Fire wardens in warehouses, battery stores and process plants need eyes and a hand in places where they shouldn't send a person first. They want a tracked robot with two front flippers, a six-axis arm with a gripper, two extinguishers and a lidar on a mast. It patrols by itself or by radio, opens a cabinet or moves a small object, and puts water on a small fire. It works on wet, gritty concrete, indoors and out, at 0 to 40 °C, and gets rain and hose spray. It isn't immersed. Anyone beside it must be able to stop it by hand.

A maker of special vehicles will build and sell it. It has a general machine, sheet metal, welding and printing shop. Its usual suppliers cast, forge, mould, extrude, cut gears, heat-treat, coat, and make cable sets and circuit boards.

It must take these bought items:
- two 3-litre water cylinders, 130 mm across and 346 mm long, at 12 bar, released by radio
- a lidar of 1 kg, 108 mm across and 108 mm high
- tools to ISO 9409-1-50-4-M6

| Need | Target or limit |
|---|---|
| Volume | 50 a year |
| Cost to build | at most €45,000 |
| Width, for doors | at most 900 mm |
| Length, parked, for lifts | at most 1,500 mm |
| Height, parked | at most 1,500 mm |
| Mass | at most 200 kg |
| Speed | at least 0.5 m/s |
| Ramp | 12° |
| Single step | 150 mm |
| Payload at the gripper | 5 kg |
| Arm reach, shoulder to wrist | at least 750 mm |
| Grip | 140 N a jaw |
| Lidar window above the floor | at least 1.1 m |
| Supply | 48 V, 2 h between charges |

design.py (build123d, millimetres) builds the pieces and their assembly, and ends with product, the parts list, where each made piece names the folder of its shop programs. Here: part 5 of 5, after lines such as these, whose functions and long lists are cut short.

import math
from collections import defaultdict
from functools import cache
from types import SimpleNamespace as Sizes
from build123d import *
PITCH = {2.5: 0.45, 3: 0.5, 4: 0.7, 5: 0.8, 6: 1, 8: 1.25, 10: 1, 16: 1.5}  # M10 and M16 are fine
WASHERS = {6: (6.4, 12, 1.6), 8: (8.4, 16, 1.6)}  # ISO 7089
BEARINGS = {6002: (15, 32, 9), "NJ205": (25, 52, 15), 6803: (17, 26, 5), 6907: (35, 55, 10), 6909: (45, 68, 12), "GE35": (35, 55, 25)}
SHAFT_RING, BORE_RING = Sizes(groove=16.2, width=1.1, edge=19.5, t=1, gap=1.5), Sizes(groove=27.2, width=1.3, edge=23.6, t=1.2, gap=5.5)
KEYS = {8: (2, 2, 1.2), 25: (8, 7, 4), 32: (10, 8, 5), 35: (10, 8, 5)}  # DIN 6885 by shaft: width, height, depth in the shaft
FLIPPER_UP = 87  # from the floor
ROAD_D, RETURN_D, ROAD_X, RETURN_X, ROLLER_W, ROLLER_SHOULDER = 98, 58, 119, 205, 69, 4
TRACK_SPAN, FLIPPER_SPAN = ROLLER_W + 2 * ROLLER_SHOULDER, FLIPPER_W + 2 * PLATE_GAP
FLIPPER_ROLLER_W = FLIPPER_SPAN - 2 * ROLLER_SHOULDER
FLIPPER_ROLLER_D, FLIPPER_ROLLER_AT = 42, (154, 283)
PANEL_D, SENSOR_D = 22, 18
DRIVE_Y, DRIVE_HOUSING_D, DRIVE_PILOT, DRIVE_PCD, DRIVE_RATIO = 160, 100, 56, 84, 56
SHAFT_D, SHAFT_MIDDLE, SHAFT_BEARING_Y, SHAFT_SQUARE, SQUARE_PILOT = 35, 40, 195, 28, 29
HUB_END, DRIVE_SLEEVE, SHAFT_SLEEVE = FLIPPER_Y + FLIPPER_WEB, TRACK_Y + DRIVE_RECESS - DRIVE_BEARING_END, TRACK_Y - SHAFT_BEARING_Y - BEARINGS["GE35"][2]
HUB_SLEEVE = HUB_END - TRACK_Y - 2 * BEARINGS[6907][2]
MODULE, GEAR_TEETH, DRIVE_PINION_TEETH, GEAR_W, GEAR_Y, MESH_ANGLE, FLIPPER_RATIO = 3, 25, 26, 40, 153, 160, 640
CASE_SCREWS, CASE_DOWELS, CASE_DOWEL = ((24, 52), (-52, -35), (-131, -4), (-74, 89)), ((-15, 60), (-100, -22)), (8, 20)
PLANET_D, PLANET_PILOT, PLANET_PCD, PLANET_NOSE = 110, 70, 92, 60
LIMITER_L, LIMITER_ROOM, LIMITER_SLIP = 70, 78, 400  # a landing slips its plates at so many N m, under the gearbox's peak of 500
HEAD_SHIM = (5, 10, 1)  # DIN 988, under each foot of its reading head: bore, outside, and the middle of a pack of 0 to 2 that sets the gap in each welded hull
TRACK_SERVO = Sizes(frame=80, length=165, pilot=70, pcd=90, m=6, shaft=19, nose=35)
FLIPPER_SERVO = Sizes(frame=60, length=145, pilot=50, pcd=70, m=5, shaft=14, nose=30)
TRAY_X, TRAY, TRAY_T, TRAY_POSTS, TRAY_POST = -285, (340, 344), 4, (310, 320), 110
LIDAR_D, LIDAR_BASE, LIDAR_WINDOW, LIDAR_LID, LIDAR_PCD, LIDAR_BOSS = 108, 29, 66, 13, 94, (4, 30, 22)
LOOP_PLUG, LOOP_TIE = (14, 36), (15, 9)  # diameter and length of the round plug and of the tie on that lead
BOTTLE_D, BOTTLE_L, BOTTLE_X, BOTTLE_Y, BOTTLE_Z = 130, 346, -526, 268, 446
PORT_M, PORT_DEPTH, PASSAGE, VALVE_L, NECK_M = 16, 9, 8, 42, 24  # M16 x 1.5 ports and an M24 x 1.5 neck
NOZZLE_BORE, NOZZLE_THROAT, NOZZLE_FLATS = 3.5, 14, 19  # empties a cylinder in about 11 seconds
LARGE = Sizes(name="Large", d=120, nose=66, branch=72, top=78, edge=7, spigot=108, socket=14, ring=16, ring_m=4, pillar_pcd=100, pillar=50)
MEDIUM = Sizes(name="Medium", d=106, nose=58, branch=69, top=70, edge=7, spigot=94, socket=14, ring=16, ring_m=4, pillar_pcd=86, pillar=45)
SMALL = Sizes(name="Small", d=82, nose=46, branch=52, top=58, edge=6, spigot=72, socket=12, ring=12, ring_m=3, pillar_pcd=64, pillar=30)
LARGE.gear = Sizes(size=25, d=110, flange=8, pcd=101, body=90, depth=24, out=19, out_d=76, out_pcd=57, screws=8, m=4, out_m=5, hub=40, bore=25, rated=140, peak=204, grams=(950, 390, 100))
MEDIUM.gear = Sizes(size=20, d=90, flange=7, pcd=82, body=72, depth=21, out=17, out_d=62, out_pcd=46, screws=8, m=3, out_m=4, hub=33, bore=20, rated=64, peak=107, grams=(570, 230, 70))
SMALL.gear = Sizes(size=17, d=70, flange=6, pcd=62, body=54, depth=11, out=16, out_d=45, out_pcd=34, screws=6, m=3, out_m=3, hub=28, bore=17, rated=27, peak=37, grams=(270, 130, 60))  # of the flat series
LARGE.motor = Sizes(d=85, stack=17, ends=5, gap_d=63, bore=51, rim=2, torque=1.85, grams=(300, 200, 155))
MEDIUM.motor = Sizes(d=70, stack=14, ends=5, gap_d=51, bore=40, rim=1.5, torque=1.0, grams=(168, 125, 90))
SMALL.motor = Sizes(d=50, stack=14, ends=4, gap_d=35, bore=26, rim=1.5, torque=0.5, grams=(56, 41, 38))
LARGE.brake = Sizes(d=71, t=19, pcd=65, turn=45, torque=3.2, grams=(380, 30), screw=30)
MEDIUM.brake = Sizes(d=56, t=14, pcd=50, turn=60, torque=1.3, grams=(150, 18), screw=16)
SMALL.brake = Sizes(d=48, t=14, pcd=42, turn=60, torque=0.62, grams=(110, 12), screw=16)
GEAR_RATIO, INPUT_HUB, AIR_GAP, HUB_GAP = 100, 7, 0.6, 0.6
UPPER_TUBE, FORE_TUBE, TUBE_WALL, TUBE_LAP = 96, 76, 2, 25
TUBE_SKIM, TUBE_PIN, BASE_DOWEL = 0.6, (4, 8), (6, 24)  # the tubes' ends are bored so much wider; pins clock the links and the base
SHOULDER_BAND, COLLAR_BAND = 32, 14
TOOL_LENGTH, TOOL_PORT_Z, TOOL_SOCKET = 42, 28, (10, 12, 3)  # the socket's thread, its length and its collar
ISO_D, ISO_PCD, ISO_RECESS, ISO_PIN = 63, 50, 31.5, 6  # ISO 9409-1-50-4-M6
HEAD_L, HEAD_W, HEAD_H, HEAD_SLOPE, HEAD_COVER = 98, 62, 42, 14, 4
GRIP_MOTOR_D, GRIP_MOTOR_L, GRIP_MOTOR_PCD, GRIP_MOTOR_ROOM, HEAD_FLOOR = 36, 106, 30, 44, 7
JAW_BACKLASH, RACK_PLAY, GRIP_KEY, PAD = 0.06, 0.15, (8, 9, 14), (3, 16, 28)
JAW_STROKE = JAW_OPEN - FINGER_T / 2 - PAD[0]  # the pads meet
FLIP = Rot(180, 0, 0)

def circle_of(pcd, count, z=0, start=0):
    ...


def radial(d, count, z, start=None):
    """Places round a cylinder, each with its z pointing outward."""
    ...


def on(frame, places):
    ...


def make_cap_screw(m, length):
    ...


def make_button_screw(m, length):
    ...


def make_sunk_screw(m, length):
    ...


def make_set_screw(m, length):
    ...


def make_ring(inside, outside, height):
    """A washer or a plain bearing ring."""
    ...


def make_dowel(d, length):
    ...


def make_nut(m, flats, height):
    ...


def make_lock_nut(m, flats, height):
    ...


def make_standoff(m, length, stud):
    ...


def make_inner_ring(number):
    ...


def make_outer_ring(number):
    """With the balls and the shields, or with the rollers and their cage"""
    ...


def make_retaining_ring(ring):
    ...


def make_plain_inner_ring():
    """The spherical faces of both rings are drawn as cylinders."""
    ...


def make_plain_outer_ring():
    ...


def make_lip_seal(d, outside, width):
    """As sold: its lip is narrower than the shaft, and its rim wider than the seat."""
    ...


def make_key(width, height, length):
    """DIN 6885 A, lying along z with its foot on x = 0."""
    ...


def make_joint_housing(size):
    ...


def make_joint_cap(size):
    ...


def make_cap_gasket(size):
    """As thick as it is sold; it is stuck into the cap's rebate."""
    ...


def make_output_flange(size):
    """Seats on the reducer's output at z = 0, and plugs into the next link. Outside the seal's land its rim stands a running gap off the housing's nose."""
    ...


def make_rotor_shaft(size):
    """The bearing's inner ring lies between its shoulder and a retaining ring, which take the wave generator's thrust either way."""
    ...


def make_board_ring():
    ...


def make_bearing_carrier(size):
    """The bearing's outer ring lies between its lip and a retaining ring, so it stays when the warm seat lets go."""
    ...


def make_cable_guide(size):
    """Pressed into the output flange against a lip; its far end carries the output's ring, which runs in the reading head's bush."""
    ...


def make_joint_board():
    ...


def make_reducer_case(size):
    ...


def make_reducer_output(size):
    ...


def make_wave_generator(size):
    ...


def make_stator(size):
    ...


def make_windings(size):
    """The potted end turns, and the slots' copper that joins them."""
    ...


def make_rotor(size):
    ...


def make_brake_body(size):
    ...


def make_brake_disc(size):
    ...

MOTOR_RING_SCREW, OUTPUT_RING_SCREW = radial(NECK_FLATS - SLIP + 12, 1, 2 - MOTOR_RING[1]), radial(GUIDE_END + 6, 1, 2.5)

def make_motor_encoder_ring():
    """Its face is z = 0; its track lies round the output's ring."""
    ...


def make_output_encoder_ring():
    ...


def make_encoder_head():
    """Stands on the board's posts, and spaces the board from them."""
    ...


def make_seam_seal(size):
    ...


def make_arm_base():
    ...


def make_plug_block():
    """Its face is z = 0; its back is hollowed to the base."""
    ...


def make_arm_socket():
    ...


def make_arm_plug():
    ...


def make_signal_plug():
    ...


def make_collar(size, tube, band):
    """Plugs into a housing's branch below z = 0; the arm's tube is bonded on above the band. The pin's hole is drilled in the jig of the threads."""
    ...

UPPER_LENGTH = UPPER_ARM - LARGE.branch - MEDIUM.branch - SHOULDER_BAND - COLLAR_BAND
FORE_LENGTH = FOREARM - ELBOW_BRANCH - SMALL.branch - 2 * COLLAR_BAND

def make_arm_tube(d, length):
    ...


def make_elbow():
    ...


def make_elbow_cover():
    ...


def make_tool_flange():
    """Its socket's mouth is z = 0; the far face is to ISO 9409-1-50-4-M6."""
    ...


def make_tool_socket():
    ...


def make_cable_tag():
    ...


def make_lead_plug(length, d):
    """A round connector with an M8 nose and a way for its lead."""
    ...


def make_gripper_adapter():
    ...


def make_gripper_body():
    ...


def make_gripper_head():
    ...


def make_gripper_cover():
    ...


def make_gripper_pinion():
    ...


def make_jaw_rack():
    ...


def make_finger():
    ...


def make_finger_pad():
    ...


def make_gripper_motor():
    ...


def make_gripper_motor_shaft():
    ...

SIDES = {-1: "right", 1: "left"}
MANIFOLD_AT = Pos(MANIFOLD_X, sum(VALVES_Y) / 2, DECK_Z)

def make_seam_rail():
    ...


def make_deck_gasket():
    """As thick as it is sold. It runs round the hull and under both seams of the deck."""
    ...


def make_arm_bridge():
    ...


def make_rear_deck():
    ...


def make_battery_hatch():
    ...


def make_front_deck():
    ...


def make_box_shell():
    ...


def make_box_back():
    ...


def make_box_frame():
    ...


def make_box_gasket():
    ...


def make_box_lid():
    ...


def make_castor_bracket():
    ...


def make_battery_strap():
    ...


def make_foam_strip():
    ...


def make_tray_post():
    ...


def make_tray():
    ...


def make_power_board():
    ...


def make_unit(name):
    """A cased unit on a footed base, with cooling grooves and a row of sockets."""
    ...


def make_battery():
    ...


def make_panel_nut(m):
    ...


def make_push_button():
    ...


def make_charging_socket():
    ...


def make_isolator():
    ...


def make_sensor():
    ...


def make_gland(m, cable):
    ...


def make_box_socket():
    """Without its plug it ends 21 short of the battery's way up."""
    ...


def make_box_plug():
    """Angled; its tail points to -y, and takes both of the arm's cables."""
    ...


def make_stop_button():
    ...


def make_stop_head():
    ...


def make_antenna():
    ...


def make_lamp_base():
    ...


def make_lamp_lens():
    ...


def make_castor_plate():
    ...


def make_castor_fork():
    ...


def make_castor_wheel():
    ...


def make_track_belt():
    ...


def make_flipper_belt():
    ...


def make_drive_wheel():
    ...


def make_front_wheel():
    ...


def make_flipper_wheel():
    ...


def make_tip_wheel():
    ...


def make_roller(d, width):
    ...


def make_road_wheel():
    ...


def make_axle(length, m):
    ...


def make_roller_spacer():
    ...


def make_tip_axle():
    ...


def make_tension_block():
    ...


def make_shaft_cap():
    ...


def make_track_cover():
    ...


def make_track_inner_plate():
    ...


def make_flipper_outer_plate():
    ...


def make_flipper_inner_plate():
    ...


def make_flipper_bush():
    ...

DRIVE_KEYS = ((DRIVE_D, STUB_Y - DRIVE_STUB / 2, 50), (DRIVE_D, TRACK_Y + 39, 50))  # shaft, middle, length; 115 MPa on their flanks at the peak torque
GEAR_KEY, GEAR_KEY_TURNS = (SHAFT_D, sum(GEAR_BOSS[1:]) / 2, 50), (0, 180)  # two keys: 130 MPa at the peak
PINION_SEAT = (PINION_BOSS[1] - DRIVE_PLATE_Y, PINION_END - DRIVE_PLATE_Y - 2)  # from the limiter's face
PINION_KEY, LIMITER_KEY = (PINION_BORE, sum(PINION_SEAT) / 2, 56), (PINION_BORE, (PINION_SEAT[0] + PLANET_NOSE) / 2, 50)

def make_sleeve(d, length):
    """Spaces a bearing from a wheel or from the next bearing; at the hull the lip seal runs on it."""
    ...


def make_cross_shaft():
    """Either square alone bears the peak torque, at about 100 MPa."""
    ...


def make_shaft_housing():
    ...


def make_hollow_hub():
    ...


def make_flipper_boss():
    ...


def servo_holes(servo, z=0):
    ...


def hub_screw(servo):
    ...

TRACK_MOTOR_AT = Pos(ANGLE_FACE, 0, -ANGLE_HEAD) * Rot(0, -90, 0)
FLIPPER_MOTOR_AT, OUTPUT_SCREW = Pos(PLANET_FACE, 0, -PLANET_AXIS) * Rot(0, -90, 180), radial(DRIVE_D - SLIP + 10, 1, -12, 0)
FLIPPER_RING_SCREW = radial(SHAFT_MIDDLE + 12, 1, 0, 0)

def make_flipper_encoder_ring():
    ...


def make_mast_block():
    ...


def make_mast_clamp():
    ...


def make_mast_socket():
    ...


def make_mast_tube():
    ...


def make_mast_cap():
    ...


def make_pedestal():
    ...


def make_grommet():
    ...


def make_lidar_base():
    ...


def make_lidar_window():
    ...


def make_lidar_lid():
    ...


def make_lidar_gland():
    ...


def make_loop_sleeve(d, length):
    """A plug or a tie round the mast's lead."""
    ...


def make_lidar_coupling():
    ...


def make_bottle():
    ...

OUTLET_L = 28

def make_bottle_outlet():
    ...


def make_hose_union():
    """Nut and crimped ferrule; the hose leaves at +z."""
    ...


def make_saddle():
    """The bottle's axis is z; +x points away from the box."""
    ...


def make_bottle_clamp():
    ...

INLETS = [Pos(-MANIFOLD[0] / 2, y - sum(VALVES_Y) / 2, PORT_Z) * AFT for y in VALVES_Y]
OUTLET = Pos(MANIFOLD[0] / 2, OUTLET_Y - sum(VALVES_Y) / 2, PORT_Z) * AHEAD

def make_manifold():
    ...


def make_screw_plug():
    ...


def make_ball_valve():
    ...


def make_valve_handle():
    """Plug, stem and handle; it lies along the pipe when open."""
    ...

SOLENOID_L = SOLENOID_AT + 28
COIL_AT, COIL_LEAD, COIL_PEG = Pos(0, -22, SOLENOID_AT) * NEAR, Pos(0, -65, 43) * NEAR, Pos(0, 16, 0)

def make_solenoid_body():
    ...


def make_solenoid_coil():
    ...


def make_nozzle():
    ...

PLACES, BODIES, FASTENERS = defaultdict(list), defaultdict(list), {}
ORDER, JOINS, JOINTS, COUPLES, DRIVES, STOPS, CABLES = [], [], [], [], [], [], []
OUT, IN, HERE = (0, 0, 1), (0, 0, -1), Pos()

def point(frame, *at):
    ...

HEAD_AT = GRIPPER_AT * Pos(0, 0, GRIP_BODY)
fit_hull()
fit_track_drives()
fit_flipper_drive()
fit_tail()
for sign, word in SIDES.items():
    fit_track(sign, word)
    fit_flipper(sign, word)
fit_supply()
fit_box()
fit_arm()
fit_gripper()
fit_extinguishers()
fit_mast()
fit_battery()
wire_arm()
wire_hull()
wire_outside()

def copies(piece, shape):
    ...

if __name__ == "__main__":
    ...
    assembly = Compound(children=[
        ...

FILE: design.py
        *copies("Cross shaft", make_cross_shaft()),  # Cross shaft
        *copies("Flipper encoder ring", make_flipper_encoder_ring()),  # Flipper encoder ring
        *copies("Flipper encoder head", make_unit("Flipper encoder head")),  # Flipper encoder head
        *copies("Shim ring", make_ring(*HEAD_SHIM)),  # Shim ring
        *copies("Braking resistor", make_unit("Braking resistor")),  # Braking resistor
        *copies("Shunt regulator", make_unit("Shunt regulator")),  # Shunt regulator
        *copies("Shaft housing", make_shaft_housing()),  # Shaft housing
        *copies("Lip seal 42x55", make_lip_seal(42, 55, 7)),  # Lip seal 42x55
        *copies("Shaft sleeve", make_sleeve(SHAFT_D, SHAFT_SLEEVE)),  # Shaft sleeve
        *copies("Castor bracket", make_castor_bracket()),  # Castor bracket
        *copies("Castor plate", make_castor_plate()),  # Castor plate
        *copies("Castor fork", make_castor_fork()),  # Castor fork
        *copies("Castor wheel", make_castor_wheel()),  # Castor wheel
        *copies("Mast block", make_mast_block()),  # Mast block
        *copies("Push button", make_push_button()),  # Push button
        *copies("Isolator", make_isolator()),  # Isolator
        *copies("Charging socket", make_charging_socket()),  # Charging socket
        *copies("Ultrasonic sensor", make_sensor()),  # Ultrasonic sensor
        *copies("Grommet", make_grommet()),  # Grommet
        *copies("Track inner plate", make_track_inner_plate()),  # Track inner plate
        *copies("Track axle", make_axle(TRACK_SPAN, 8)),  # Track axle
        *copies("Return roller", make_roller(RETURN_D, ROLLER_W)),  # Return roller
        *copies("Roller spacer", make_roller_spacer()),  # Roller spacer
        *copies("Road wheel", make_road_wheel()),  # Road wheel
        *copies("Drive wheel", make_drive_wheel()),  # Drive wheel
        *copies("Hollow hub", make_hollow_hub()),  # Hollow hub
        *copies("Hub sleeve", make_sleeve(SHAFT_D, HUB_SLEEVE)),  # Hub sleeve
        *copies("Front wheel", make_front_wheel()),  # Front wheel
        *copies("Track belt", make_track_belt()),  # Track belt
        *copies("Track cover", make_track_cover()),  # Track cover
        *copies("Flipper inner plate", make_flipper_inner_plate()),  # Flipper inner plate
        *copies("Flipper bush", make_flipper_bush()),  # Flipper bush
        *copies("Flipper axle", make_axle(FLIPPER_SPAN, 6)),  # Flipper axle
        *copies("Tip axle", make_tip_axle()),  # Tip axle
        *copies("Tension block", make_tension_block()),  # Tension block
        *copies("Flipper wheel", make_flipper_wheel()),  # Flipper wheel
        *copies("Flipper boss", make_flipper_boss()),  # Flipper boss
        *copies("Shaft cap", make_shaft_cap()),  # Shaft cap
        *copies("Flipper roller", make_roller(FLIPPER_ROLLER_D, FLIPPER_ROLLER_W)),  # Flipper roller
        *copies("Tip wheel", make_tip_wheel()),  # Tip wheel
        *copies("Flipper belt", make_flipper_belt()),  # Flipper belt
        *copies("Flipper outer plate", make_flipper_outer_plate()),  # Flipper outer plate
        *copies("Tray post", make_tray_post()),  # Tray post
        *copies("Electronics tray", make_tray()),  # Electronics tray
        *copies("Servo drive", make_unit("Servo drive")),  # Servo drive
        *copies("Branch fuse holder", make_unit("Branch fuse holder")),  # Branch fuse holder
        *copies("Converter 12 V", make_unit("Converter 12 V")),  # Converter 12 V
        *copies("Contactor", make_unit("Contactor")),  # Contactor
        *copies("Fuse holder", make_unit("Fuse holder")),  # Fuse holder
        *copies("Distribution block", make_unit("Distribution block")),  # Distribution block
        *copies("Power board", make_power_board()),  # Power board
        *copies("Arm bridge", make_arm_bridge()),  # Arm bridge
        *copies("Seam rail", make_seam_rail()),  # Seam rail
        *copies("Deck gasket", make_deck_gasket()),  # Deck gasket
        *copies("Rear deck", make_rear_deck()),  # Rear deck
        *copies("Front deck", make_front_deck()),  # Front deck
        *copies("Box shell", make_box_shell()),  # Box shell
        *copies("Box back", make_box_back()),  # Box back
        *copies("Box frame", make_box_frame()),  # Box frame
        *copies("Bottle saddle", make_saddle()),  # Bottle saddle
        *copies("Lamp base", make_lamp_base()),  # Lamp base
        *copies("Lamp lens", make_lamp_lens()),  # Lamp lens
        *copies("Stop button", make_stop_button()),  # Stop button
        *copies("Stop button head", make_stop_head()),  # Stop button head
        *copies("Box socket", make_box_socket()),  # Box socket
        *copies("Gland M16", make_gland(16, 8)),  # Gland M16
        *copies("Antenna", make_antenna()),  # Antenna
        *copies("Box gasket", make_box_gasket()),  # Box gasket
        *copies("Arm controller", make_unit("Arm controller")),  # Arm controller
        *copies("Computer", make_unit("Computer")),  # Computer
        *copies("Radio router", make_unit("Radio router")),  # Radio router
        *copies("Box lid", make_box_lid()),  # Box lid
        *copies("Button box", make_unit("Button box")),  # Button box
        *copies("Arm base", make_arm_base()),  # Arm base
        *copies("Plug block", make_plug_block()),  # Plug block
        *copies("Arm socket", make_arm_socket()),  # Arm socket
        *copies("Signal socket", make_arm_socket()),  # Signal socket
        *copies("Large joint housing", make_joint_housing(LARGE)),  # Large joint housing
        *copies("Large motor stator", make_stator(LARGE)),  # Large motor stator
        *copies("Large motor windings", make_windings(LARGE)),  # Large motor windings
        *copies("Large reducer case", make_reducer_case(LARGE)),  # Large reducer case
        *copies("Large reducer output", make_reducer_output(LARGE)),  # Large reducer output
        *copies("Large reducer wave generator", make_wave_generator(LARGE)),  # Large reducer wave generator
        *copies("Large rotor shaft", make_rotor_shaft(LARGE)),  # Large rotor shaft
        *copies("Large motor rotor", make_rotor(LARGE)),  # Large motor rotor
        *copies("Large seam seal", make_seam_seal(LARGE)),  # Large seam seal
        *copies("Large output flange", make_output_flange(LARGE)),  # Large output flange
        *copies("Large cable guide", make_cable_guide(LARGE)),  # Large cable guide
        *copies("Large bearing carrier", make_bearing_carrier(LARGE)),  # Large bearing carrier
        *copies("Large brake body", make_brake_body(LARGE)),  # Large brake body
        *copies("Large brake disc", make_brake_disc(LARGE)),  # Large brake disc
        *copies("Board ring", make_board_ring()),  # Board ring
        *copies("Motor encoder ring", make_motor_encoder_ring()),  # Motor encoder ring
        *copies("Output encoder ring", make_output_encoder_ring()),  # Output encoder ring
        *copies("Encoder head", make_encoder_head()),  # Encoder head
        *copies("Joint board", make_joint_board()),  # Joint board
        *copies("Large joint cap", make_joint_cap(LARGE)),  # Large joint cap
        *copies("Large cap gasket", make_cap_gasket(LARGE)),  # Large cap gasket
        *copies("Shoulder collar", make_collar(LARGE, UPPER_TUBE, SHOULDER_BAND)),  # Shoulder collar
        *copies("Upper arm tube", make_arm_tube(UPPER_TUBE, UPPER_LENGTH)),  # Upper arm tube
        *copies("Elbow collar", make_collar(MEDIUM, UPPER_TUBE, COLLAR_BAND)),  # Elbow collar
        *copies("Medium joint housing", make_joint_housing(MEDIUM)),  # Medium joint housing
        *copies("Medium motor stator", make_stator(MEDIUM)),  # Medium motor stator
        *copies("Medium motor windings", make_windings(MEDIUM)),  # Medium motor windings
        *copies("Medium reducer case", make_reducer_case(MEDIUM)),  # Medium reducer case
        *copies("Medium reducer output", make_reducer_output(MEDIUM)),  # Medium reducer output
        *copies("Medium reducer wave generator", make_wave_generator(MEDIUM)),  # Medium reducer wave generator
        *copies("Medium rotor shaft", make_rotor_shaft(MEDIUM)),  # Medium rotor shaft
        *copies("Medium motor rotor", make_rotor(MEDIUM)),  # Medium motor rotor
        *copies("Medium seam seal", make_seam_seal(MEDIUM)),  # Medium seam seal
        *copies("Medium output flange", make_output_flange(MEDIUM)),  # Medium output flange
        *copies("Medium cable guide", make_cable_guide(MEDIUM)),  # Medium cable guide
        *copies("Medium bearing carrier", make_bearing_carrier(MEDIUM)),  # Medium bearing carrier
        *copies("Medium brake body", make_brake_body(MEDIUM)),  # Medium brake body
        *copies("Medium brake disc", make_brake_disc(MEDIUM)),  # Medium brake disc
        *copies("Medium joint cap", make_joint_cap(MEDIUM)),  # Medium joint cap
        *copies("Medium cap gasket", make_cap_gasket(MEDIUM)),  # Medium cap gasket
        *copies("Elbow", make_elbow()),  # Elbow
        *copies("Elbow cover", make_elbow_cover()),  # Elbow cover
        *copies("Forearm collar", make_collar(SMALL, FORE_TUBE, COLLAR_BAND)),  # Forearm collar
        *copies("Forearm tube", make_arm_tube(FORE_TUBE, FORE_LENGTH)),  # Forearm tube
        *copies("Small joint housing", make_joint_housing(SMALL)),  # Small joint housing
        *copies("Small motor stator", make_stator(SMALL)),  # Small motor stator
        *copies("Small motor windings", make_windings(SMALL)),  # Small motor windings
        *copies("Small reducer case", make_reducer_case(SMALL)),  # Small reducer case
        *copies("Small reducer output", make_reducer_output(SMALL)),  # Small reducer output
        *copies("Small reducer wave generator", make_wave_generator(SMALL)),  # Small reducer wave generator
        *copies("Small rotor shaft", make_rotor_shaft(SMALL)),  # Small rotor shaft
        *copies("Small motor rotor", make_rotor(SMALL)),  # Small motor rotor
        *copies("Small seam seal", make_seam_seal(SMALL)),  # Small seam seal
        *copies("Small output flange", make_output_flange(SMALL)),  # Small output flange
        *copies("Small cable guide", make_cable_guide(SMALL)),  # Small cable guide
        *copies("Small bearing carrier", make_bearing_carrier(SMALL)),  # Small bearing carrier
        *copies("Small brake body", make_brake_body(SMALL)),  # Small brake body
        *copies("Small brake disc", make_brake_disc(SMALL)),  # Small brake disc
        *copies("Small joint cap", make_joint_cap(SMALL)),  # Small joint cap
        *copies("Small cap gasket", make_cap_gasket(SMALL)),  # Small cap gasket
        *copies("Tool flange", make_tool_flange()),  # Tool flange
        *copies("Tool socket", make_tool_socket()),  # Tool socket
        *copies("Dowel pin 6x12", make_dowel(ISO_PIN, 12)),  # Dowel pin 6x12
        *copies("Dowel pin 4x8", make_dowel(*TUBE_PIN)),  # Dowel pin 4x8
        *copies("Dowel pin 6x24", make_dowel(*BASE_DOWEL)),  # Dowel pin 6x24
        *copies("Dowel pin 8x20", make_dowel(*CASE_DOWEL)),  # Dowel pin 8x20
        *copies("Gripper adapter", make_gripper_adapter()),  # Gripper adapter
        *copies("Gripper head", make_gripper_head()),  # Gripper head
        *copies("Gripper motor", make_gripper_motor()),  # Gripper motor
        *copies("Gripper motor shaft", make_gripper_motor_shaft()),  # Gripper motor shaft
        *copies("Gripper pinion", make_gripper_pinion()),  # Gripper pinion
        *copies("Jaw rack", make_jaw_rack()),  # Jaw rack
        *copies("Gripper cover", make_gripper_cover()),  # Gripper cover
        *copies("Finger", make_finger()),  # Finger
        *copies("Finger pad", make_finger_pad()),  # Finger pad
        *copies("Gripper body", make_gripper_body()),  # Gripper body
        *copies("Gripper gland", make_lead_plug(14, 12)),  # Gripper gland
        *copies("Tool plug", make_lead_plug(39, 12)),  # Tool plug
        *copies("Cable tag", make_cable_tag()),  # Cable tag
        *copies("Extinguisher", make_bottle()),  # Extinguisher
        *copies("Extinguisher outlet", make_bottle_outlet()),  # Extinguisher outlet
        *copies("Bottle clamp", make_bottle_clamp()),  # Bottle clamp
        *copies("Manifold", make_manifold()),  # Manifold
        *copies("Screw plug", make_screw_plug()),  # Screw plug
        *copies("Shut-off valve", make_ball_valve()),  # Shut-off valve
        *copies("Shut-off valve handle", make_valve_handle()),  # Shut-off valve handle
        *copies("Solenoid valve", make_solenoid_body()),  # Solenoid valve
        *copies("Solenoid valve coil", make_solenoid_coil()),  # Solenoid valve coil
        *copies("Coil nut", make_nut(12, 18, 6)),  # Coil nut
        *copies("Nozzle", make_nozzle()),  # Nozzle
        *copies("Mast socket", make_mast_socket()),  # Mast socket
        *copies("Mast clamp", make_mast_clamp()),  # Mast clamp
        *copies("Mast tube", make_mast_tube()),  # Mast tube
        *copies("Lidar pedestal", make_pedestal()),  # Lidar pedestal
        *copies("Lidar base", make_lidar_base()),  # Lidar base
        *copies("Lidar window", make_lidar_window()),  # Lidar window
        *copies("Lidar lid", make_lidar_lid()),  # Lidar lid
        *copies("Lidar gland", make_lidar_gland()),  # Lidar gland
        *copies("Mast cap", make_mast_cap()),  # Mast cap
        *copies("Lidar coupling", make_lidar_coupling()),  # Lidar coupling
        *copies("Lead plug", make_loop_sleeve(*LOOP_PLUG)),  # Lead plug
        *copies("Lead tie", make_loop_sleeve(*LOOP_TIE)),  # Lead tie
        *copies("Battery", make_battery()),  # Battery
        *copies("Battery strap", make_battery_strap()),  # Battery strap
        *copies("Foam strip", make_foam_strip()),  # Foam strip
        *copies("Battery hatch", make_battery_hatch()),  # Battery hatch
        *copies("Arm plug", make_arm_plug()),  # Arm plug
        *copies("Signal plug", make_signal_plug()),  # Signal plug
        *copies("Box plug", make_box_plug()),  # Box plug
        *copies("Hose union", make_hose_union()),  # Hose union
        *copies("Bearing NJ205 inner ring", make_inner_ring("NJ205")),  # Bearing NJ205 inner ring
        *copies("Bearing NJ205 outer ring", make_outer_ring("NJ205")),  # Bearing NJ205 outer ring
        *copies("Cap screw M6x16", make_cap_screw(6, 16)),  # Cap screw M6x16
        *copies("Set screw M5x5", make_set_screw(5, 5)),  # Set screw M5x5
        *copies("Washer M8", make_ring(*WASHERS[8])),  # Washer M8
        *copies("Cap screw M8x75", make_cap_screw(8, 75)),  # Cap screw M8x75
        *copies("Cap screw M6x100", make_cap_screw(6, 100)),  # Cap screw M6x100
        *copies("Black cap screw M8x20", make_cap_screw(8, 20)),  # Black cap screw M8x20
        *copies("Black cap screw M8x90", make_cap_screw(8, 90)),  # Black cap screw M8x90
        *copies("Cap screw M5x16", make_cap_screw(5, 16)),  # Cap screw M5x16
        *copies("Bearing 6909 inner ring", make_inner_ring(6909)),  # Bearing 6909 inner ring
        *copies("Bearing 6909 outer ring", make_outer_ring(6909)),  # Bearing 6909 outer ring
        *copies("Key 10x56", make_key(10, 8, 56)),  # Key 10x56
        *copies("Key 10x50", make_key(10, 8, 50)),  # Key 10x50
        *copies("Bearing GE35 inner ring", make_plain_inner_ring()),  # Bearing GE35 inner ring
        *copies("Bearing GE35 outer ring", make_plain_outer_ring()),  # Bearing GE35 outer ring
        *copies("Black cap screw M8x25", make_cap_screw(8, 25)),  # Black cap screw M8x25
        *copies("Lock nut M8", make_lock_nut(8, 13, 6.8)),  # Lock nut M8
        *copies("Black cap screw M6x16", make_cap_screw(6, 16)),  # Black cap screw M6x16
        *copies("Black cap screw M6x20", make_cap_screw(6, 20)),  # Black cap screw M6x20
        *copies("Lock nut M6", make_lock_nut(6, 10, 5.2)),  # Lock nut M6
        *copies("Cap screw M6x20", make_cap_screw(6, 20)),  # Cap screw M6x20
        *copies("Cap screw M6x12", make_cap_screw(6, 12)),  # Cap screw M6x12
        *copies("Panel nut M22", make_panel_nut(22)),  # Panel nut M22
        *copies("Panel nut M18", make_panel_nut(18)),  # Panel nut M18
        *copies("Sunk screw M8x20", make_sunk_screw(8, 20)),  # Sunk screw M8x20
        *copies("Cap screw M8x25", make_cap_screw(8, 25)),  # Cap screw M8x25
        *copies("Bearing 6002 inner ring", make_inner_ring(6002)),  # Bearing 6002 inner ring
        *copies("Bearing 6002 outer ring", make_outer_ring(6002)),  # Bearing 6002 outer ring
        *copies("Key 8x50", make_key(8, 7, 50)),  # Key 8x50
        *copies("Bearing 6907 inner ring", make_inner_ring(6907)),  # Bearing 6907 inner ring
        *copies("Bearing 6907 outer ring", make_outer_ring(6907)),  # Bearing 6907 outer ring
        *copies("Cap screw M6x35", make_cap_screw(6, 35)),  # Cap screw M6x35
        *copies("Washer M6", make_ring(*WASHERS[6])),  # Washer M6
        *copies("Black cap screw M4x12", make_cap_screw(4, 12)),  # Black cap screw M4x12
        *copies("Black cap screw M4x45", make_cap_screw(4, 45)),  # Black cap screw M4x45
        *copies("Black sunk screw M8x20", make_sunk_screw(8, 20)),  # Black sunk screw M8x20
        *copies("Button screw M6x12", make_button_screw(6, 12)),  # Button screw M6x12
        *copies("Cap screw M4x8", make_cap_screw(4, 8)),  # Cap screw M4x8
        *copies("Standoff M3x8", make_standoff(3, LARGE.post, 4)),  # Standoff M3x8
        *copies("Cap screw M3x6", make_cap_screw(3, 6)),  # Cap screw M3x6
        *copies("Sunk screw M6x25", make_sunk_screw(6, 25)),  # Sunk screw M6x25
        *copies("Sunk screw M5x20", make_sunk_screw(5, 20)),  # Sunk screw M5x20
        *copies("Sunk screw M4x16", make_sunk_screw(4, 16)),  # Sunk screw M4x16
        *copies("Sunk screw M4x12", make_sunk_screw(4, 12)),  # Sunk screw M4x12
        *copies("Panel nut M32", make_panel_nut(32)),  # Panel nut M32
        *copies("Panel nut M16", make_panel_nut(16)),  # Panel nut M16
        *copies("Cap screw M4x16", make_cap_screw(4, 16)),  # Cap screw M4x16
        *copies("Black cap screw M8x30", make_cap_screw(8, 30)),  # Black cap screw M8x30
        *copies("Cap screw M4x25", make_cap_screw(4, 25)),  # Cap screw M4x25
        *copies("Set screw M4x6", make_set_screw(4, 6)),  # Set screw M4x6
        *copies("Black cap screw M4x16", make_cap_screw(4, 16)),  # Black cap screw M4x16
        *copies("Black cap screw M5x16", make_cap_screw(5, 16)),  # Black cap screw M5x16
        *copies("Bearing 6803 inner ring", make_inner_ring(6803)),  # Bearing 6803 inner ring
        *copies("Bearing 6803 outer ring", make_outer_ring(6803)),  # Bearing 6803 outer ring
        *copies("Retaining ring 17", make_retaining_ring(SHAFT_RING)),  # Retaining ring 17
        *copies("Retaining ring 26", make_retaining_ring(BORE_RING)),  # Retaining ring 26
        *copies("Cap screw M3x30", make_cap_screw(3, 30)),  # Cap screw M3x30
        *copies("Standoff M3x50", make_standoff(3, LARGE.pillar, 10)),  # Standoff M3x50
        *copies("Cap screw M3x12", make_cap_screw(3, 12)),  # Cap screw M3x12
        *copies("Black cap screw M3x12", make_cap_screw(3, 12)),  # Black cap screw M3x12
        *copies("Cap screw M3x16", make_cap_screw(3, 16)),  # Cap screw M3x16
        *copies("Standoff M3x45", make_standoff(3, MEDIUM.pillar, 10)),  # Standoff M3x45
        *copies("Standoff M3x22", make_standoff(3, SMALL.post, 4)),  # Standoff M3x22
        *copies("Set screw M3x6", make_set_screw(3, 6)),  # Set screw M3x6
        *copies("Cap screw M3x14", make_cap_screw(3, 14)),  # Cap screw M3x14
        *copies("Sunk screw M3x10", make_sunk_screw(3, 10)),  # Sunk screw M3x10
        *copies("Standoff M3x30", make_standoff(3, SMALL.pillar, 10)),  # Standoff M3x30
        *copies("Key 2x14", make_key(2, 2, 14)),  # Key 2x14
        *copies("Set screw M3x3", make_set_screw(3, 3)),  # Set screw M3x3
        *copies("Sunk screw M3x12", make_sunk_screw(3, 12)),  # Sunk screw M3x12
        *copies("Black sunk screw M3x10", make_sunk_screw(3, 10)),  # Black sunk screw M3x10
        *copies("Black cap screw M3x10", make_cap_screw(3, 10)),  # Black cap screw M3x10
        *copies("Cap screw M4x12", make_cap_screw(4, 12)),  # Cap screw M4x12
        *copies("Sunk screw M4x10", make_sunk_screw(4, 10)),  # Sunk screw M4x10
        *copies("Cap screw M6x30", make_cap_screw(6, 30)),  # Cap screw M6x30
        *copies("Cap screw M4x55", make_cap_screw(4, 55)),  # Cap screw M4x55
        *copies("Button screw M4x8", make_button_screw(4, 8)),  # Button screw M4x8
        *copies("Black cap screw M5x30", make_cap_screw(5, 30)),  # Black cap screw M5x30
        *copies("Cap screw M5x12", make_cap_screw(5, 12)),  # Cap screw M5x12
    ])

    def made(material, finish, *names):
        return {name: {"folder": name.lower().replace(" ", "_"), "material": material, "finish": finish} for name in names}

    def bought(what, material, parts):
        """parts: name -> (finish, grams) or (finish, grams, threads)."""
        return {name: {"bought": what, "material": material, **dict(zip(("finish", "grams", "threads"), more))} for name, more in parts.items()}

    def threads(places, m, depth, male=False, pitch=None):
        return [{"male": male, "d": m, "pitch": pitch or PITCH[m], "from": point(p, 0, 0, 0), "to": point(p, 0, 0, -depth)} for p in places]

    def panel_thread(m, length):
        return threads([HERE], m, length, True, 1.5 if m in (16, 32) else 1)

    def standoff(m, length, stud):
        return {f"Standoff M{m}x{length}": {
            "bought": f"male-female hexagon standoff M{m} x {length} + {stud}", "material": "brass", "finish": "brass",
            "threads": threads([HERE], m, stud, True) + threads([Pos(0, 0, length)], m, min(2.7 * m, length - 1))}}

    def joint_pieces(size):
        kind, gear, motor, brake = size.name, size.gear, size.motor, size.brake
        return {
            **made(CAST, WHITE, f"{kind} joint housing"), **made("PA12", ORANGE, f"{kind} joint cap"), **made("foam", "black foam", f"{kind} cap gasket"),  # closed-cell EPDM, self-adhesive
            **made(BAR, "aluminium", f"{kind} output flange", f"{kind} bearing carrier"),
            **made("steel C45", "blackened steel", f"{kind} rotor shaft"), **made("stainless steel 304", "stainless steel", f"{kind} cable guide"),
            **bought(f"strain wave reducer size {gear.size}, 100 to 1, short hollow unit with crossed roller bearing", "alloy steel", {
                f"{kind} reducer case": ("grey steel", gear.grams[0]),
                f"{kind} reducer output": ("bright steel", gear.grams[1], threads(on(FLIP, circle_of(gear.out_pcd, gear.screws, size.nose)), gear.out_m, 12)),
                f"{kind} reducer wave generator": ("bright steel", gear.grams[2], threads(radial(gear.hub, 2, size.hub_z - INPUT_HUB / 2, 0), 4, (gear.hub - gear.bore) / 2))}),
            **bought(f"frameless torque motor {motor.d} x {motor.stack}, bore {motor.bore}, {motor.torque} N m, 48 V", "laminated steel, copper and magnets", {
                f"{kind} motor stator": ("steel", motor.grams[0]), f"{kind} motor windings": ("copper", motor.grams[1]), f"{kind} motor rotor": ("nickel", motor.grams[2])}),
            **bought(f"spring-applied hollow brake {brake.d} x {brake.t}, {brake.torque} N m, 24 V 7 W", "steel", {
                f"{kind} brake body": ("zinc steel", brake.grams[0]), f"{kind} brake disc": ("black linings", brake.grams[1])}),
            **bought(f"axial lip seal {gear.d}", "rubber NBR", {f"{kind} seam seal": ("black rubber", gear.d // 15)}),
            **standoff(3, size.pillar, 10), **standoff(3, size.post, 4)}

    def seat_threads(place, sizes):
        return threads([p * FLIP for p in on(place, servo_holes(sizes))], sizes.m, 12)

    SHEET, BAR, CAST, POM = "aluminium 5052-H32", "aluminium 6061-T6", "aluminium A356", "acetal (POM)"
    WHITE, ORANGE, BLACK = "#eef0f1 paint", "#c8401e paint", "#17181a paint"

    BEARING_NAMES = {"NJ205": "cylindrical roller bearing NJ205 E, 25 x 52 x 15",
                     6907: "sealed ball bearing 6907-2RS", 6909: "sealed ball bearing 6909-2RS", "GE35": "maintenance-free spherical plain bearing GE35 UK-2RS, 35 x 55 x 25"}
    port = lambda place, male, depth: threads([place], PORT_M, depth, male)
    pieces = {
        **made(SHEET, WHITE, "Hull tub", "Hull side", "Rear deck", "Battery hatch", "Front deck", "Box shell", "Box back", "Box frame", "Box lid", "Castor bracket"),
        **made(SHEET, "aluminium", "Battery strap", "Electronics tray"),
        **made(BAR, WHITE, "Side rail", "End rail", "Wall rib", "Floor rail", "Bridge ledge", "Rail ledge", "Arm base", "Plug block", "Upper arm tube", "Forearm tube", "Elbow cover", "Tool flange"),
        **made(BAR, ORANGE, "Shoulder collar", "Elbow collar", "Forearm collar"),
        **made(BAR, BLACK, "Drive wheel", "Front wheel", "Wheel cap", "Shaft cap", "Track cover", "Track inner plate", "Flipper outer plate", "Flipper inner plate", "Hollow hub", "Mast tube",
               "Gripper adapter", "Gripper body", "Gripper head", "Gripper cover", "Finger"),
        **made(BAR, "aluminium", "Arm bridge", "Seam rail", "Drive plate", "Gear case", "Drive housing", "Shaft housing", "Tension block", "Mast block", "Mast clamp", "Mast socket", "Mast cap", "Lidar pedestal",
               "Bottle saddle", "Bottle clamp", "Manifold", "Hub sleeve", "Board ring"),
        **made("aluminium 7075-T6", BLACK, "Flipper boss"),
        **made(POM, "black plastic", "Flipper wheel", "Tip wheel", "Road wheel", "Return roller", "Flipper roller", "Flipper bush"),
        **made("stainless steel 303", "stainless steel", "Track axle", "Flipper axle", "Tip axle", "Roller spacer", "Drive sleeve", "Shaft sleeve"),
        **made("alloy steel 42CrMo4", "blackened steel", "Drive shaft", "Cross shaft", "Jaw rack", "Gripper pinion"),
        **made("case-hardening steel 16MnCr5", "blackened steel", "Shaft gear", "Drive pinion"),
        **made("foam", "black foam", "Deck gasket", "Box gasket"),  # closed-cell EPDM
        **made(CAST, WHITE, "Elbow"), **made("brass C360", "brass", "Nozzle"), **made("FR4", "green", "Joint board", "Power board"),
        **joint_pieces(LARGE), **joint_pieces(MEDIUM), **joint_pieces(SMALL),
        **bought("motor ring 46 of a dual absolute magnetic encoder, 17 bit", "stainless steel", {"Motor encoder ring": ("blackened steel", 55, threads(MOTOR_RING_SCREW, 3, 5))}),
        **bought("output ring 32 of a dual absolute magnetic encoder, 18 bit", "stainless steel", {"Output encoder ring": ("blackened steel", 18, threads(OUTPUT_RING_SCREW, 3, 2.5))}),
        **bought("reading head of that dual absolute encoder, for both rings at a gap of 0.5, with turn counter and plain bush, SPI, 3.3 V", "PPS", {"Encoder head": ("black plastic", 9)}),
        **bought("brushless servo gearmotor 36 mm with CAN drive, encoder and spring-applied brake, 48 V 25 W, 55 rpm, 3 N m", "steel", {
            "Gripper motor": ("steel", 420, threads(circle_of(GRIP_MOTOR_PCD, 4, 0, 45), 3, 7)), "Gripper motor shaft": ("bright steel", 20)}),
        **bought("self-adhesive grip pad 28 x 16 x 3", "rubber NBR", {"Finger pad": ("black rubber", 2)}),
        **bought("self-adhesive foam tape 30 x 6, 300 long", "foam", {"Foam strip": ("black foam", 8)}),
        **bought("cleated rubber track, two HTD 14M belts, 75 wide, 2156 long", "rubber", {"Track belt": ("black rubber", 1500)}),
        **bought("cleated rubber track, two HTD 14M belts, 55 wide, 1372 long", "rubber", {"Flipper belt": ("black rubber", 700)}),
        **bought("servo motor 48 V 750 W, 2.4 N m, 3000 rpm, with encoder and brake", "aluminium and steel", {"Track servo case": (BLACK, 3000), "Track servo shaft": ("bright steel", 200)}),
        **bought("servo motor 48 V 400 W, 1.27 N m, 3000 rpm, with absolute encoder and brake", "aluminium and steel", {"Flipper servo case": (BLACK, 1600), "Flipper servo shaft": ("bright steel", 100)}),
        **bought(f"right-angle planetary gearbox 90, {DRIVE_RATIO} to 1, 110 N m, 200 N m peak, hollow output", "aluminium and steel", {
            "Track gearbox case": ("grey steel", 3400, threads(circle_of(DRIVE_PCD, 4, 0, 45), 8, 18) + seat_threads(TRACK_MOTOR_AT, TRACK_SERVO)),
            "Track gearbox output": ("bright steel", 600, threads(OUTPUT_SCREW, 5, 5)), "Track gearbox input": ("bright steel", 170, threads(hub_screw(TRACK_SERVO), 5, 4.5))}),
        **bought(f"housed multi-plate friction torque limiter, flange 110, set to {LIMITER_SLIP} N m", "aluminium and steel", {
            "Torque limiter case": ("aluminium", 900), "Torque limiter shaft": ("bright steel", 2100, threads([Pos(0, 0, PINION_SEAT[1])], 8, 18))}),
        **bought("ring 56 of a sealed bearingless absolute magnetic encoder, bore 40, 14 bit", "stainless steel", {"Flipper encoder ring": ("blackened steel", 110, threads(FLIPPER_RING_SCREW, 4, 6))}),
        **bought("sealed reading head of that bearingless encoder, for a gap of 0.5, SSI, 5 V", "aluminium", {"Flipper encoder head": (BLACK, 35)}),
        **bought("shim ring DIN 988 {} x {} x {}".format(*HEAD_SHIM), "stainless steel", {"Shim ring": ("stainless steel", 0.5)}),
        **bought(f"right-angle planetary gearbox 110, {FLIPPER_RATIO} to 1, 320 N m, 500 N m peak", "steel", {
            "Flipper gearbox case": ("grey steel", 6850, threads(circle_of(PLANET_PCD, 4, 0, 45), 8, 18) + seat_threads(FLIPPER_MOTOR_AT, FLIPPER_SERVO)),
            "Flipper gearbox output": ("bright steel", 1200),
            "Flipper gearbox input": ("bright steel", 90, threads(hub_screw(FLIPPER_SERVO), 5, 4.5))}),
        **bought("lithium battery pack 48 V 30 Ah, 100 A, with protection board and thermistor", "steel case", {"Battery": ("#27407a paint", 15000)}),
        **bought("servo drive 48 V, 25 A, 50 A peak, CAN, with brake output, second encoder input and two-channel stop input", "aluminium", {"Servo drive": (BLACK, 480)}),
        **bought("sealed shunt regulator for a 48 V bus, switches at 56.5 V, 20 A, with 2200 uF", "aluminium", {"Shunt regulator": (BLACK, 170)}),
        **bought("sealed aluminium-housed braking resistor 3.3 ohm 300 W on a heat sink, with thermal switch", "aluminium", {"Braking resistor": ("aluminium", 500)}),
        **bought("covered holder with three fuses, 3, 10 and 15 A, 58 V", "PBT", {"Branch fuse holder": ("black plastic", 60)}),
        **bought("DC converter 48 to 12 V, 100 W", "aluminium", {"Converter 12 V": ("aluminium", 240)}),
        **bought("DC contactor 100 A, coil 24 V, with mirror contact", "PBT", {"Contactor": ("black plastic", 190)}),
        **bought("bolt-down fuse 100 A 58 V in its covered holder", "PBT", {"Fuse holder": ("black plastic", 70)}),
        **bought("covered distribution block with return bar and six slow fuses, 30, 30, 20, 15, 15 and 5 A, 58 V", "PA6 and brass", {"Distribution block": ("grey plastic", 140)}),
        **bought("arm controller 48 V, CAN and Ethernet, with two-channel stop input and safety relay", "aluminium", {"Arm controller": (BLACK, 2100)}),
        **bought("fanless computer 12 V 30 W with inertial sensor", "aluminium", {"Computer": ("aluminium", 1000)}),
        **bought("radio router and remote receiver 12 V 6 W", "aluminium", {"Radio router": (BLACK, 220)}),
        **bought("sealed puck antenna 2.4 and 5 GHz, with an M16 stud and its coaxial lead", "ASA", {"Antenna": ("black plastic", 60, panel_thread(16, 14))}),
        **bought("arm button box 24 V", "ABS", {"Button box": ("black plastic", 110)}),
        **bought("3D lidar 12 V 12 W, Ethernet", "aluminium and polycarbonate", {
            "Lidar base": ("#8d9097 paint", 520, threads([p * FLIP for p in circle_of(LIDAR_PCD, 3)], 4, 8)), "Lidar window": ("#0c0d10 plastic", 380), "Lidar lid": ("#8d9097 paint", 100),
            "Lidar gland": ("nickel", 6)}),
        **bought("round in-line plug, 8 pole", "zinc", {"Lead plug": ("nickel", 20)}),
        **bought("hook-and-loop cable tie", "PA6", {"Lead tie": ("white plastic", 1)}),
        **bought("flag label for a cable", "PVC", {"Cable tag": ("#d9cf3a plastic", 1)}),
        **bought("plug and socket of the lidar's lead, 8 pole", "PBT", {"Lidar coupling": ("black plastic", 20)}),
        **bought("ultrasonic sensor M18, 24 V, 0.25 to 4.5 m", "stainless steel", {"Ultrasonic sensor": ("stainless steel", 45, panel_thread(SENSOR_D, 42))}),
        **bought("lit metal push button 22 mm, 24 V", "stainless steel", {"Push button": ("chrome", 45, panel_thread(PANEL_D, 16))}),
        **bought("battery isolator switch 100 A", "PA6", {"Isolator": ("#c0281e plastic", 70, panel_thread(PANEL_D, 14))}),
        **bought("charging socket 3 pole, 15 A, with shrouded contacts", "zinc", {"Charging socket": ("chrome", 35, panel_thread(PANEL_D, 14))}),
        **bought("emergency stop button 22 mm, twist release, 2 NC", "PA6", {"Stop button": ("chrome", 45, panel_thread(PANEL_D, 14)), "Stop button head": ("#c0281e plastic", 12)}),
        **bought("amber signal lamp 24 V 3 W", "polycarbonate", {"Lamp base": ("black plastic", 45, panel_thread(PANEL_D, 18)), "Lamp lens": ("#ffa21c plastic", 35)}),
        **bought("cable gland M16, short", "PA6", {"Gland M16": ("black plastic", 8, panel_thread(16, 10))}),
        **bought("sealed panel socket M32, 4 poles of 25 A and 8 for signals", "zinc", {"Box socket": ("nickel", 70, panel_thread(32, 14))}),
        **bought("sealed angled round plug, 4 poles of 25 A and 8 for signals", "zinc", {"Box plug": ("nickel", 170)}),
        **bought("cable grommet 8 x 13", "rubber EPDM", {"Grommet": ("black rubber", 1)}),
        **bought("cable gland M8", "brass", {"Gripper gland": ("nickel", 6, threads([HERE], 8, 6, True))}),
        **bought("round plug M8 x 1, 4 pole, 60 V 4 A", "TPU", {"Tool plug": ("black plastic", 10, threads([HERE], 8, 6, True, 1))}),
        **bought("panel socket M8 x 1, 4 pole, 60 V 4 A, mounting thread M10 x 1", "brass", {
            "Tool socket": ("nickel", 7, threads([HERE], *TOOL_SOCKET[:2], True) + threads([Pos(0, 0, TOOL_SOCKET[2])], 8, 7, pitch=1))}),
        **bought("flange socket, 4 pole, 25 A", "zinc", {"Arm socket": ("chrome", 70)}),
        **bought("round plug, 4 pole, 25 A", "zinc", {"Arm plug": ("chrome", 140)}),
        **bought("flange socket, 8 pole, 5 A", "zinc", {"Signal socket": ("chrome", 60)}),
        **bought("round plug, 8 pole, 5 A", "PA6", {"Signal plug": ("black plastic", 45)}),
        **bought("swivel castor 56 x 20, 80 high, 60 kg", "steel", {"Castor plate": (BLACK, 110), "Castor fork": (BLACK, 110), "Castor wheel": ("black rubber", 60)}),
        **bought("extinguisher cylinder 3 litre, filled, 12 bar", "steel", {"Extinguisher": ("#b3161f paint", 4900, threads([Pos(0, 0, BOTTLE_L + 14)], NECK_M, 14, pitch=1.5))}),
        **bought("cylinder head M24 x 1.5 to M16 x 1.5, with bent dip tube and a valve that the hose's union opens", "steel", {
            "Extinguisher outlet": ("black plastic", 90, port(Pos(0, 0, OUTLET_L + PORT_DEPTH), True, PORT_DEPTH) + threads([HERE], NECK_M, 12, True, 1.5))}),
        **bought("hose union M16 x 1.5 with ferrule", "steel", {"Hose union": ("zinc steel", 95, port(FLIP, False, PORT_DEPTH + 2))}),
        **bought("plug valve M16 x 1.5, 16 bar, with its own stops", "brass", {
            "Shut-off valve": ("nickel", 130, port(HERE, True, PORT_DEPTH) + port(Pos(0, 0, VALVE_L + PORT_DEPTH), True, PORT_DEPTH)), "Shut-off valve handle": ("#e3a51a paint", 35)}),
        **bought("solenoid valve 2/2, 16 bar, shut at rest, coil 24 V 10 W", "brass", {
            "Solenoid valve": ("brass", 420, port(HERE, True, PORT_DEPTH) + port(Pos(0, 0, SOLENOID_L), False, PORT_DEPTH + 2) + threads([COIL_AT * Pos(0, 0, 68)], 12, 12, True, 1)),
            "Solenoid valve coil": ("black plastic", 230), "Coil nut": ("zinc steel", 8, threads([Pos(0, 0, 6)], 12, 6, pitch=1))}),
        **bought("sealing screw plug M8", "steel", {"Screw plug": ("zinc steel", 12, threads([HERE], 8, 6, True))}),
        **bought("shaft seal 32 x 47 x 7", "rubber NBR", {"Lip seal 32x47": ("black rubber", 9)}),
        **bought("shaft seal 42 x 55 x 7", "rubber NBR", {"Lip seal 42x55": ("black rubber", 11)}),
        **{f"Panel nut M{m}": {"bought": f"thin panel nut M{m}", "material": "brass", "finish": "nickel", "threads": threads([Pos(0, 0, 4)], m, 4, pitch=1.5 if m in (16, 32) else 1)} for m in (16, 18, 22, 32)},
        **{f"Bearing {n} {ring} ring": {"bought": BEARING_NAMES.get(n, f"BEARING {n}"), "material": "bearing steel", "finish": "bright steel"}
           for n in BEARINGS for ring in ("inner", "outer")},
        **{f"Key {KEYS[d][0]}x{length}": {"bought": f"parallel key DIN 6885 A {KEYS[d][0]} x {KEYS[d][1]} x {length}", "material": "alloy steel 42CrMo4", "finish": "bright steel"}
           for d, _, length in (*DRIVE_KEYS, GEAR_KEY, PINION_KEY, GRIP_KEY)},
        **{f"Retaining ring {d}": {"bought": f"snap ring {d} x {ring.t}, a circlip without lugs for the groove of {standard}", "material": "spring steel", "finish": "blackened steel", "flexible": True}
           for d, ring, standard in ((17, SHAFT_RING, "DIN 471"), (26, BORE_RING, "DIN 472"))},
        **{f"Washer M{m}": {"bought": f"ISO7089 M{m}", "finish": "stainless steel"} for m in WASHERS},
        **{f"Lock nut M{m}": {"bought": f"ISO7040 M{m}"} for m in (6, 8)},
        **{f"Dowel pin {d}x{length}": {"bought": f"ISO2338 {d}x{length}"} for d, length in ((ISO_PIN, 12), TUBE_PIN, BASE_DOWEL, CASE_DOWEL)},
        "Tray post": {"bought": f"female-female hexagon standoff M6 x {TRAY_POST}", "material": "brass", "finish": "brass", "threads": threads([Pos(0, 0, TRAY_POST), FLIP], 6, 16)},
        **FASTENERS,  # black screws are of class 12.9, bright ones A2-70; all are set in medium threadlocker, which no join names
    }
    pieces["Nozzle"]["threads"] = threads([Pos(0, 0, -3)], PORT_M, PORT_DEPTH - 3, True)

    product = {
        "name": "Tracked robot with a six-axis arm",
        "yearly": 50,
        "pieces": pieces,
        "bodies": dict(BODIES),
        "joins": JOINS,
        "joints": JOINTS,  # each range is the joint's own; the controller keeps the arm off the box, the mast and itself
        "stops": STOPS,
        "couples": COUPLES,
        "drives": DRIVES,
        # It rolls on its belts, round these wheels, and steers by running the two sides apart
        "rolls": {"along": [1, 0, 0], "wheels": [["right track", "Drive wheel-1"], ["left track", "Drive wheel-2"], ["right hub", "Front wheel-1"], ["left hub", "Front wheel-2"]], "driven_by": "right track"},
        "tools": [{"on": "Gripper head-1", "at": point(HEAD_AT, 0, 0, HEAD_H + 25), "payload_kg": 5}],  # stretched out level, shoulder and elbow carry this at about their average rating, and far under their peak
        # Rails: 48 V from the battery, 100 A; 24 V from the power board's own converter, 2 A; 12 V from the cased converter, 8 A.
        # Battery, 100 A fuse, isolator, then a 10 A fuse to the power board. The charging socket reaches the battery's side of the isolator through a 15 A fuse.
        # The three stop buttons have two contacts each, in series in two channels. Each channel feeds one contactor's coil; the contactors, in series, switch the distribution block.
        # Both channels also go by the yellow leads to the three servo drives, which drop torque and brake outputs, and to the arm controller, whose safety relay opens the brakes' release line.
        # A transistor on that line lies in series with each joint's brake, so every brake closes whatever the bus does.
        # Braking: the shunt regulator hangs on the distribution block (20 A fuse), behind the contactors. From 56.5 V, over the full pack's 54.6 and under the joint boards' 60,
        # it puts up to 970 W into the resistor; tracks and arm together give back about 600. The resistor's thermal switch stops the robot through the regulator's lead.
        # Precharge: with the first contactor closed, the power board bridges only the second, through a 3 A fuse, a relay for 110 V DC that the stop buttons feed too, and a 12 ohm PTC thermistor.
        # It reads the block's voltage and both mirror contacts, and won't start on a welded contactor or relay.
        # Track servos (20 A, fused at 30 A) and flipper servo (11 A, fused at 15 A): one servo drive each, by a power cable with the brake's pair and an encoder cable.
        # The encoder on the flippers' shaft goes to the flipper drive's second input.
        # Arm (12 A, fused at 15 A): arm controller, box socket, the base's two plugs, then 48 V (XT30 plugs: 15 A, 30 A peak), CAN and the release line from joint board to joint board,
        # and through a 1 A fuse and the tool's socket to the gripper's gearmotor; the arm controller and that gearmotor carry the CAN's end resistors.
        # Each board drives its motor (13 A, 19 A peak, MR30 plug) and its brake, and takes both angles from the encoder's reading head. All boards have a conformal coat.
        # The radio has an antenna outside each end of the box.
        # Computer and radio: 12 V; the computer feeds the lidar through its Ethernet lead. Lamps, buttons, ultrasonic sensors and the solenoid valve: 24 V from the power board.
        # Each lead is drawn as one round cable with all its cores, its small plug left off, and the two braided hoses are listed with them
        "cables": CABLES,
        "order": ORDER,
        "show": [
            {"move": {"right track": 200, "flippers": -FLIPPER_UP, "J5": 170}, "seconds": 2},
            {"move": {"J1": -12, "J2": 44, "J3": -42, "J4": -119, "J6": 75}, "seconds": 1.2},
            {"move": {"J2": 64, "J3": -35, "J4": -92}, "seconds": 0.7},
            {"move": {"gripper": 150}, "seconds": 0.5},
            {"move": {"J2": 24, "J3": -26, "J4": -123}, "seconds": 0.8},
            {"move": {"J1": -80, "J6": -15, "flippers": -50, "right track": 0}, "seconds": 1.3},
            {"move": {"gripper": 0}, "seconds": 0.5},
        ],
        "spec": {
            "size": [1250, 799, 1300], "volts": 48,  # decks, hatch, box and joint caps lie on gaskets against spray; the floor has drains, so no sealing class is claimed
            "grams": 155000,
            "mates": [["Tool flange-1", f"PCD {ISO_PCD}"]],
            "work": [{"drive": "gripper", "by": "motor", "out": "jaw 1", "travel": JAW_STROKE, "newtons": 140, "rated": 3000}],
            # The threads of the manifold's ports and of the nozzle are made tight with anaerobic sealant, which no join names
            "flows": [{"of": "water", "bar": 12, "in": point(inlet, 0, 0, VALVE_L + 5), "out": point(MANIFOLD_AT * OUTLET, 0, 0, SOLENOID_L + 24), "bore": NOZZLE_BORE - 0.5,
                       "open": {f"{other} valve": 90 * (other != side) for other in SIDES.values()}, "shut": {f"{other} valve": 90 for other in SIDES.values()}}
                      for side, inlet in zip(SIDES.values(), on(MANIFOLD_AT, INLETS))],
        },
    }
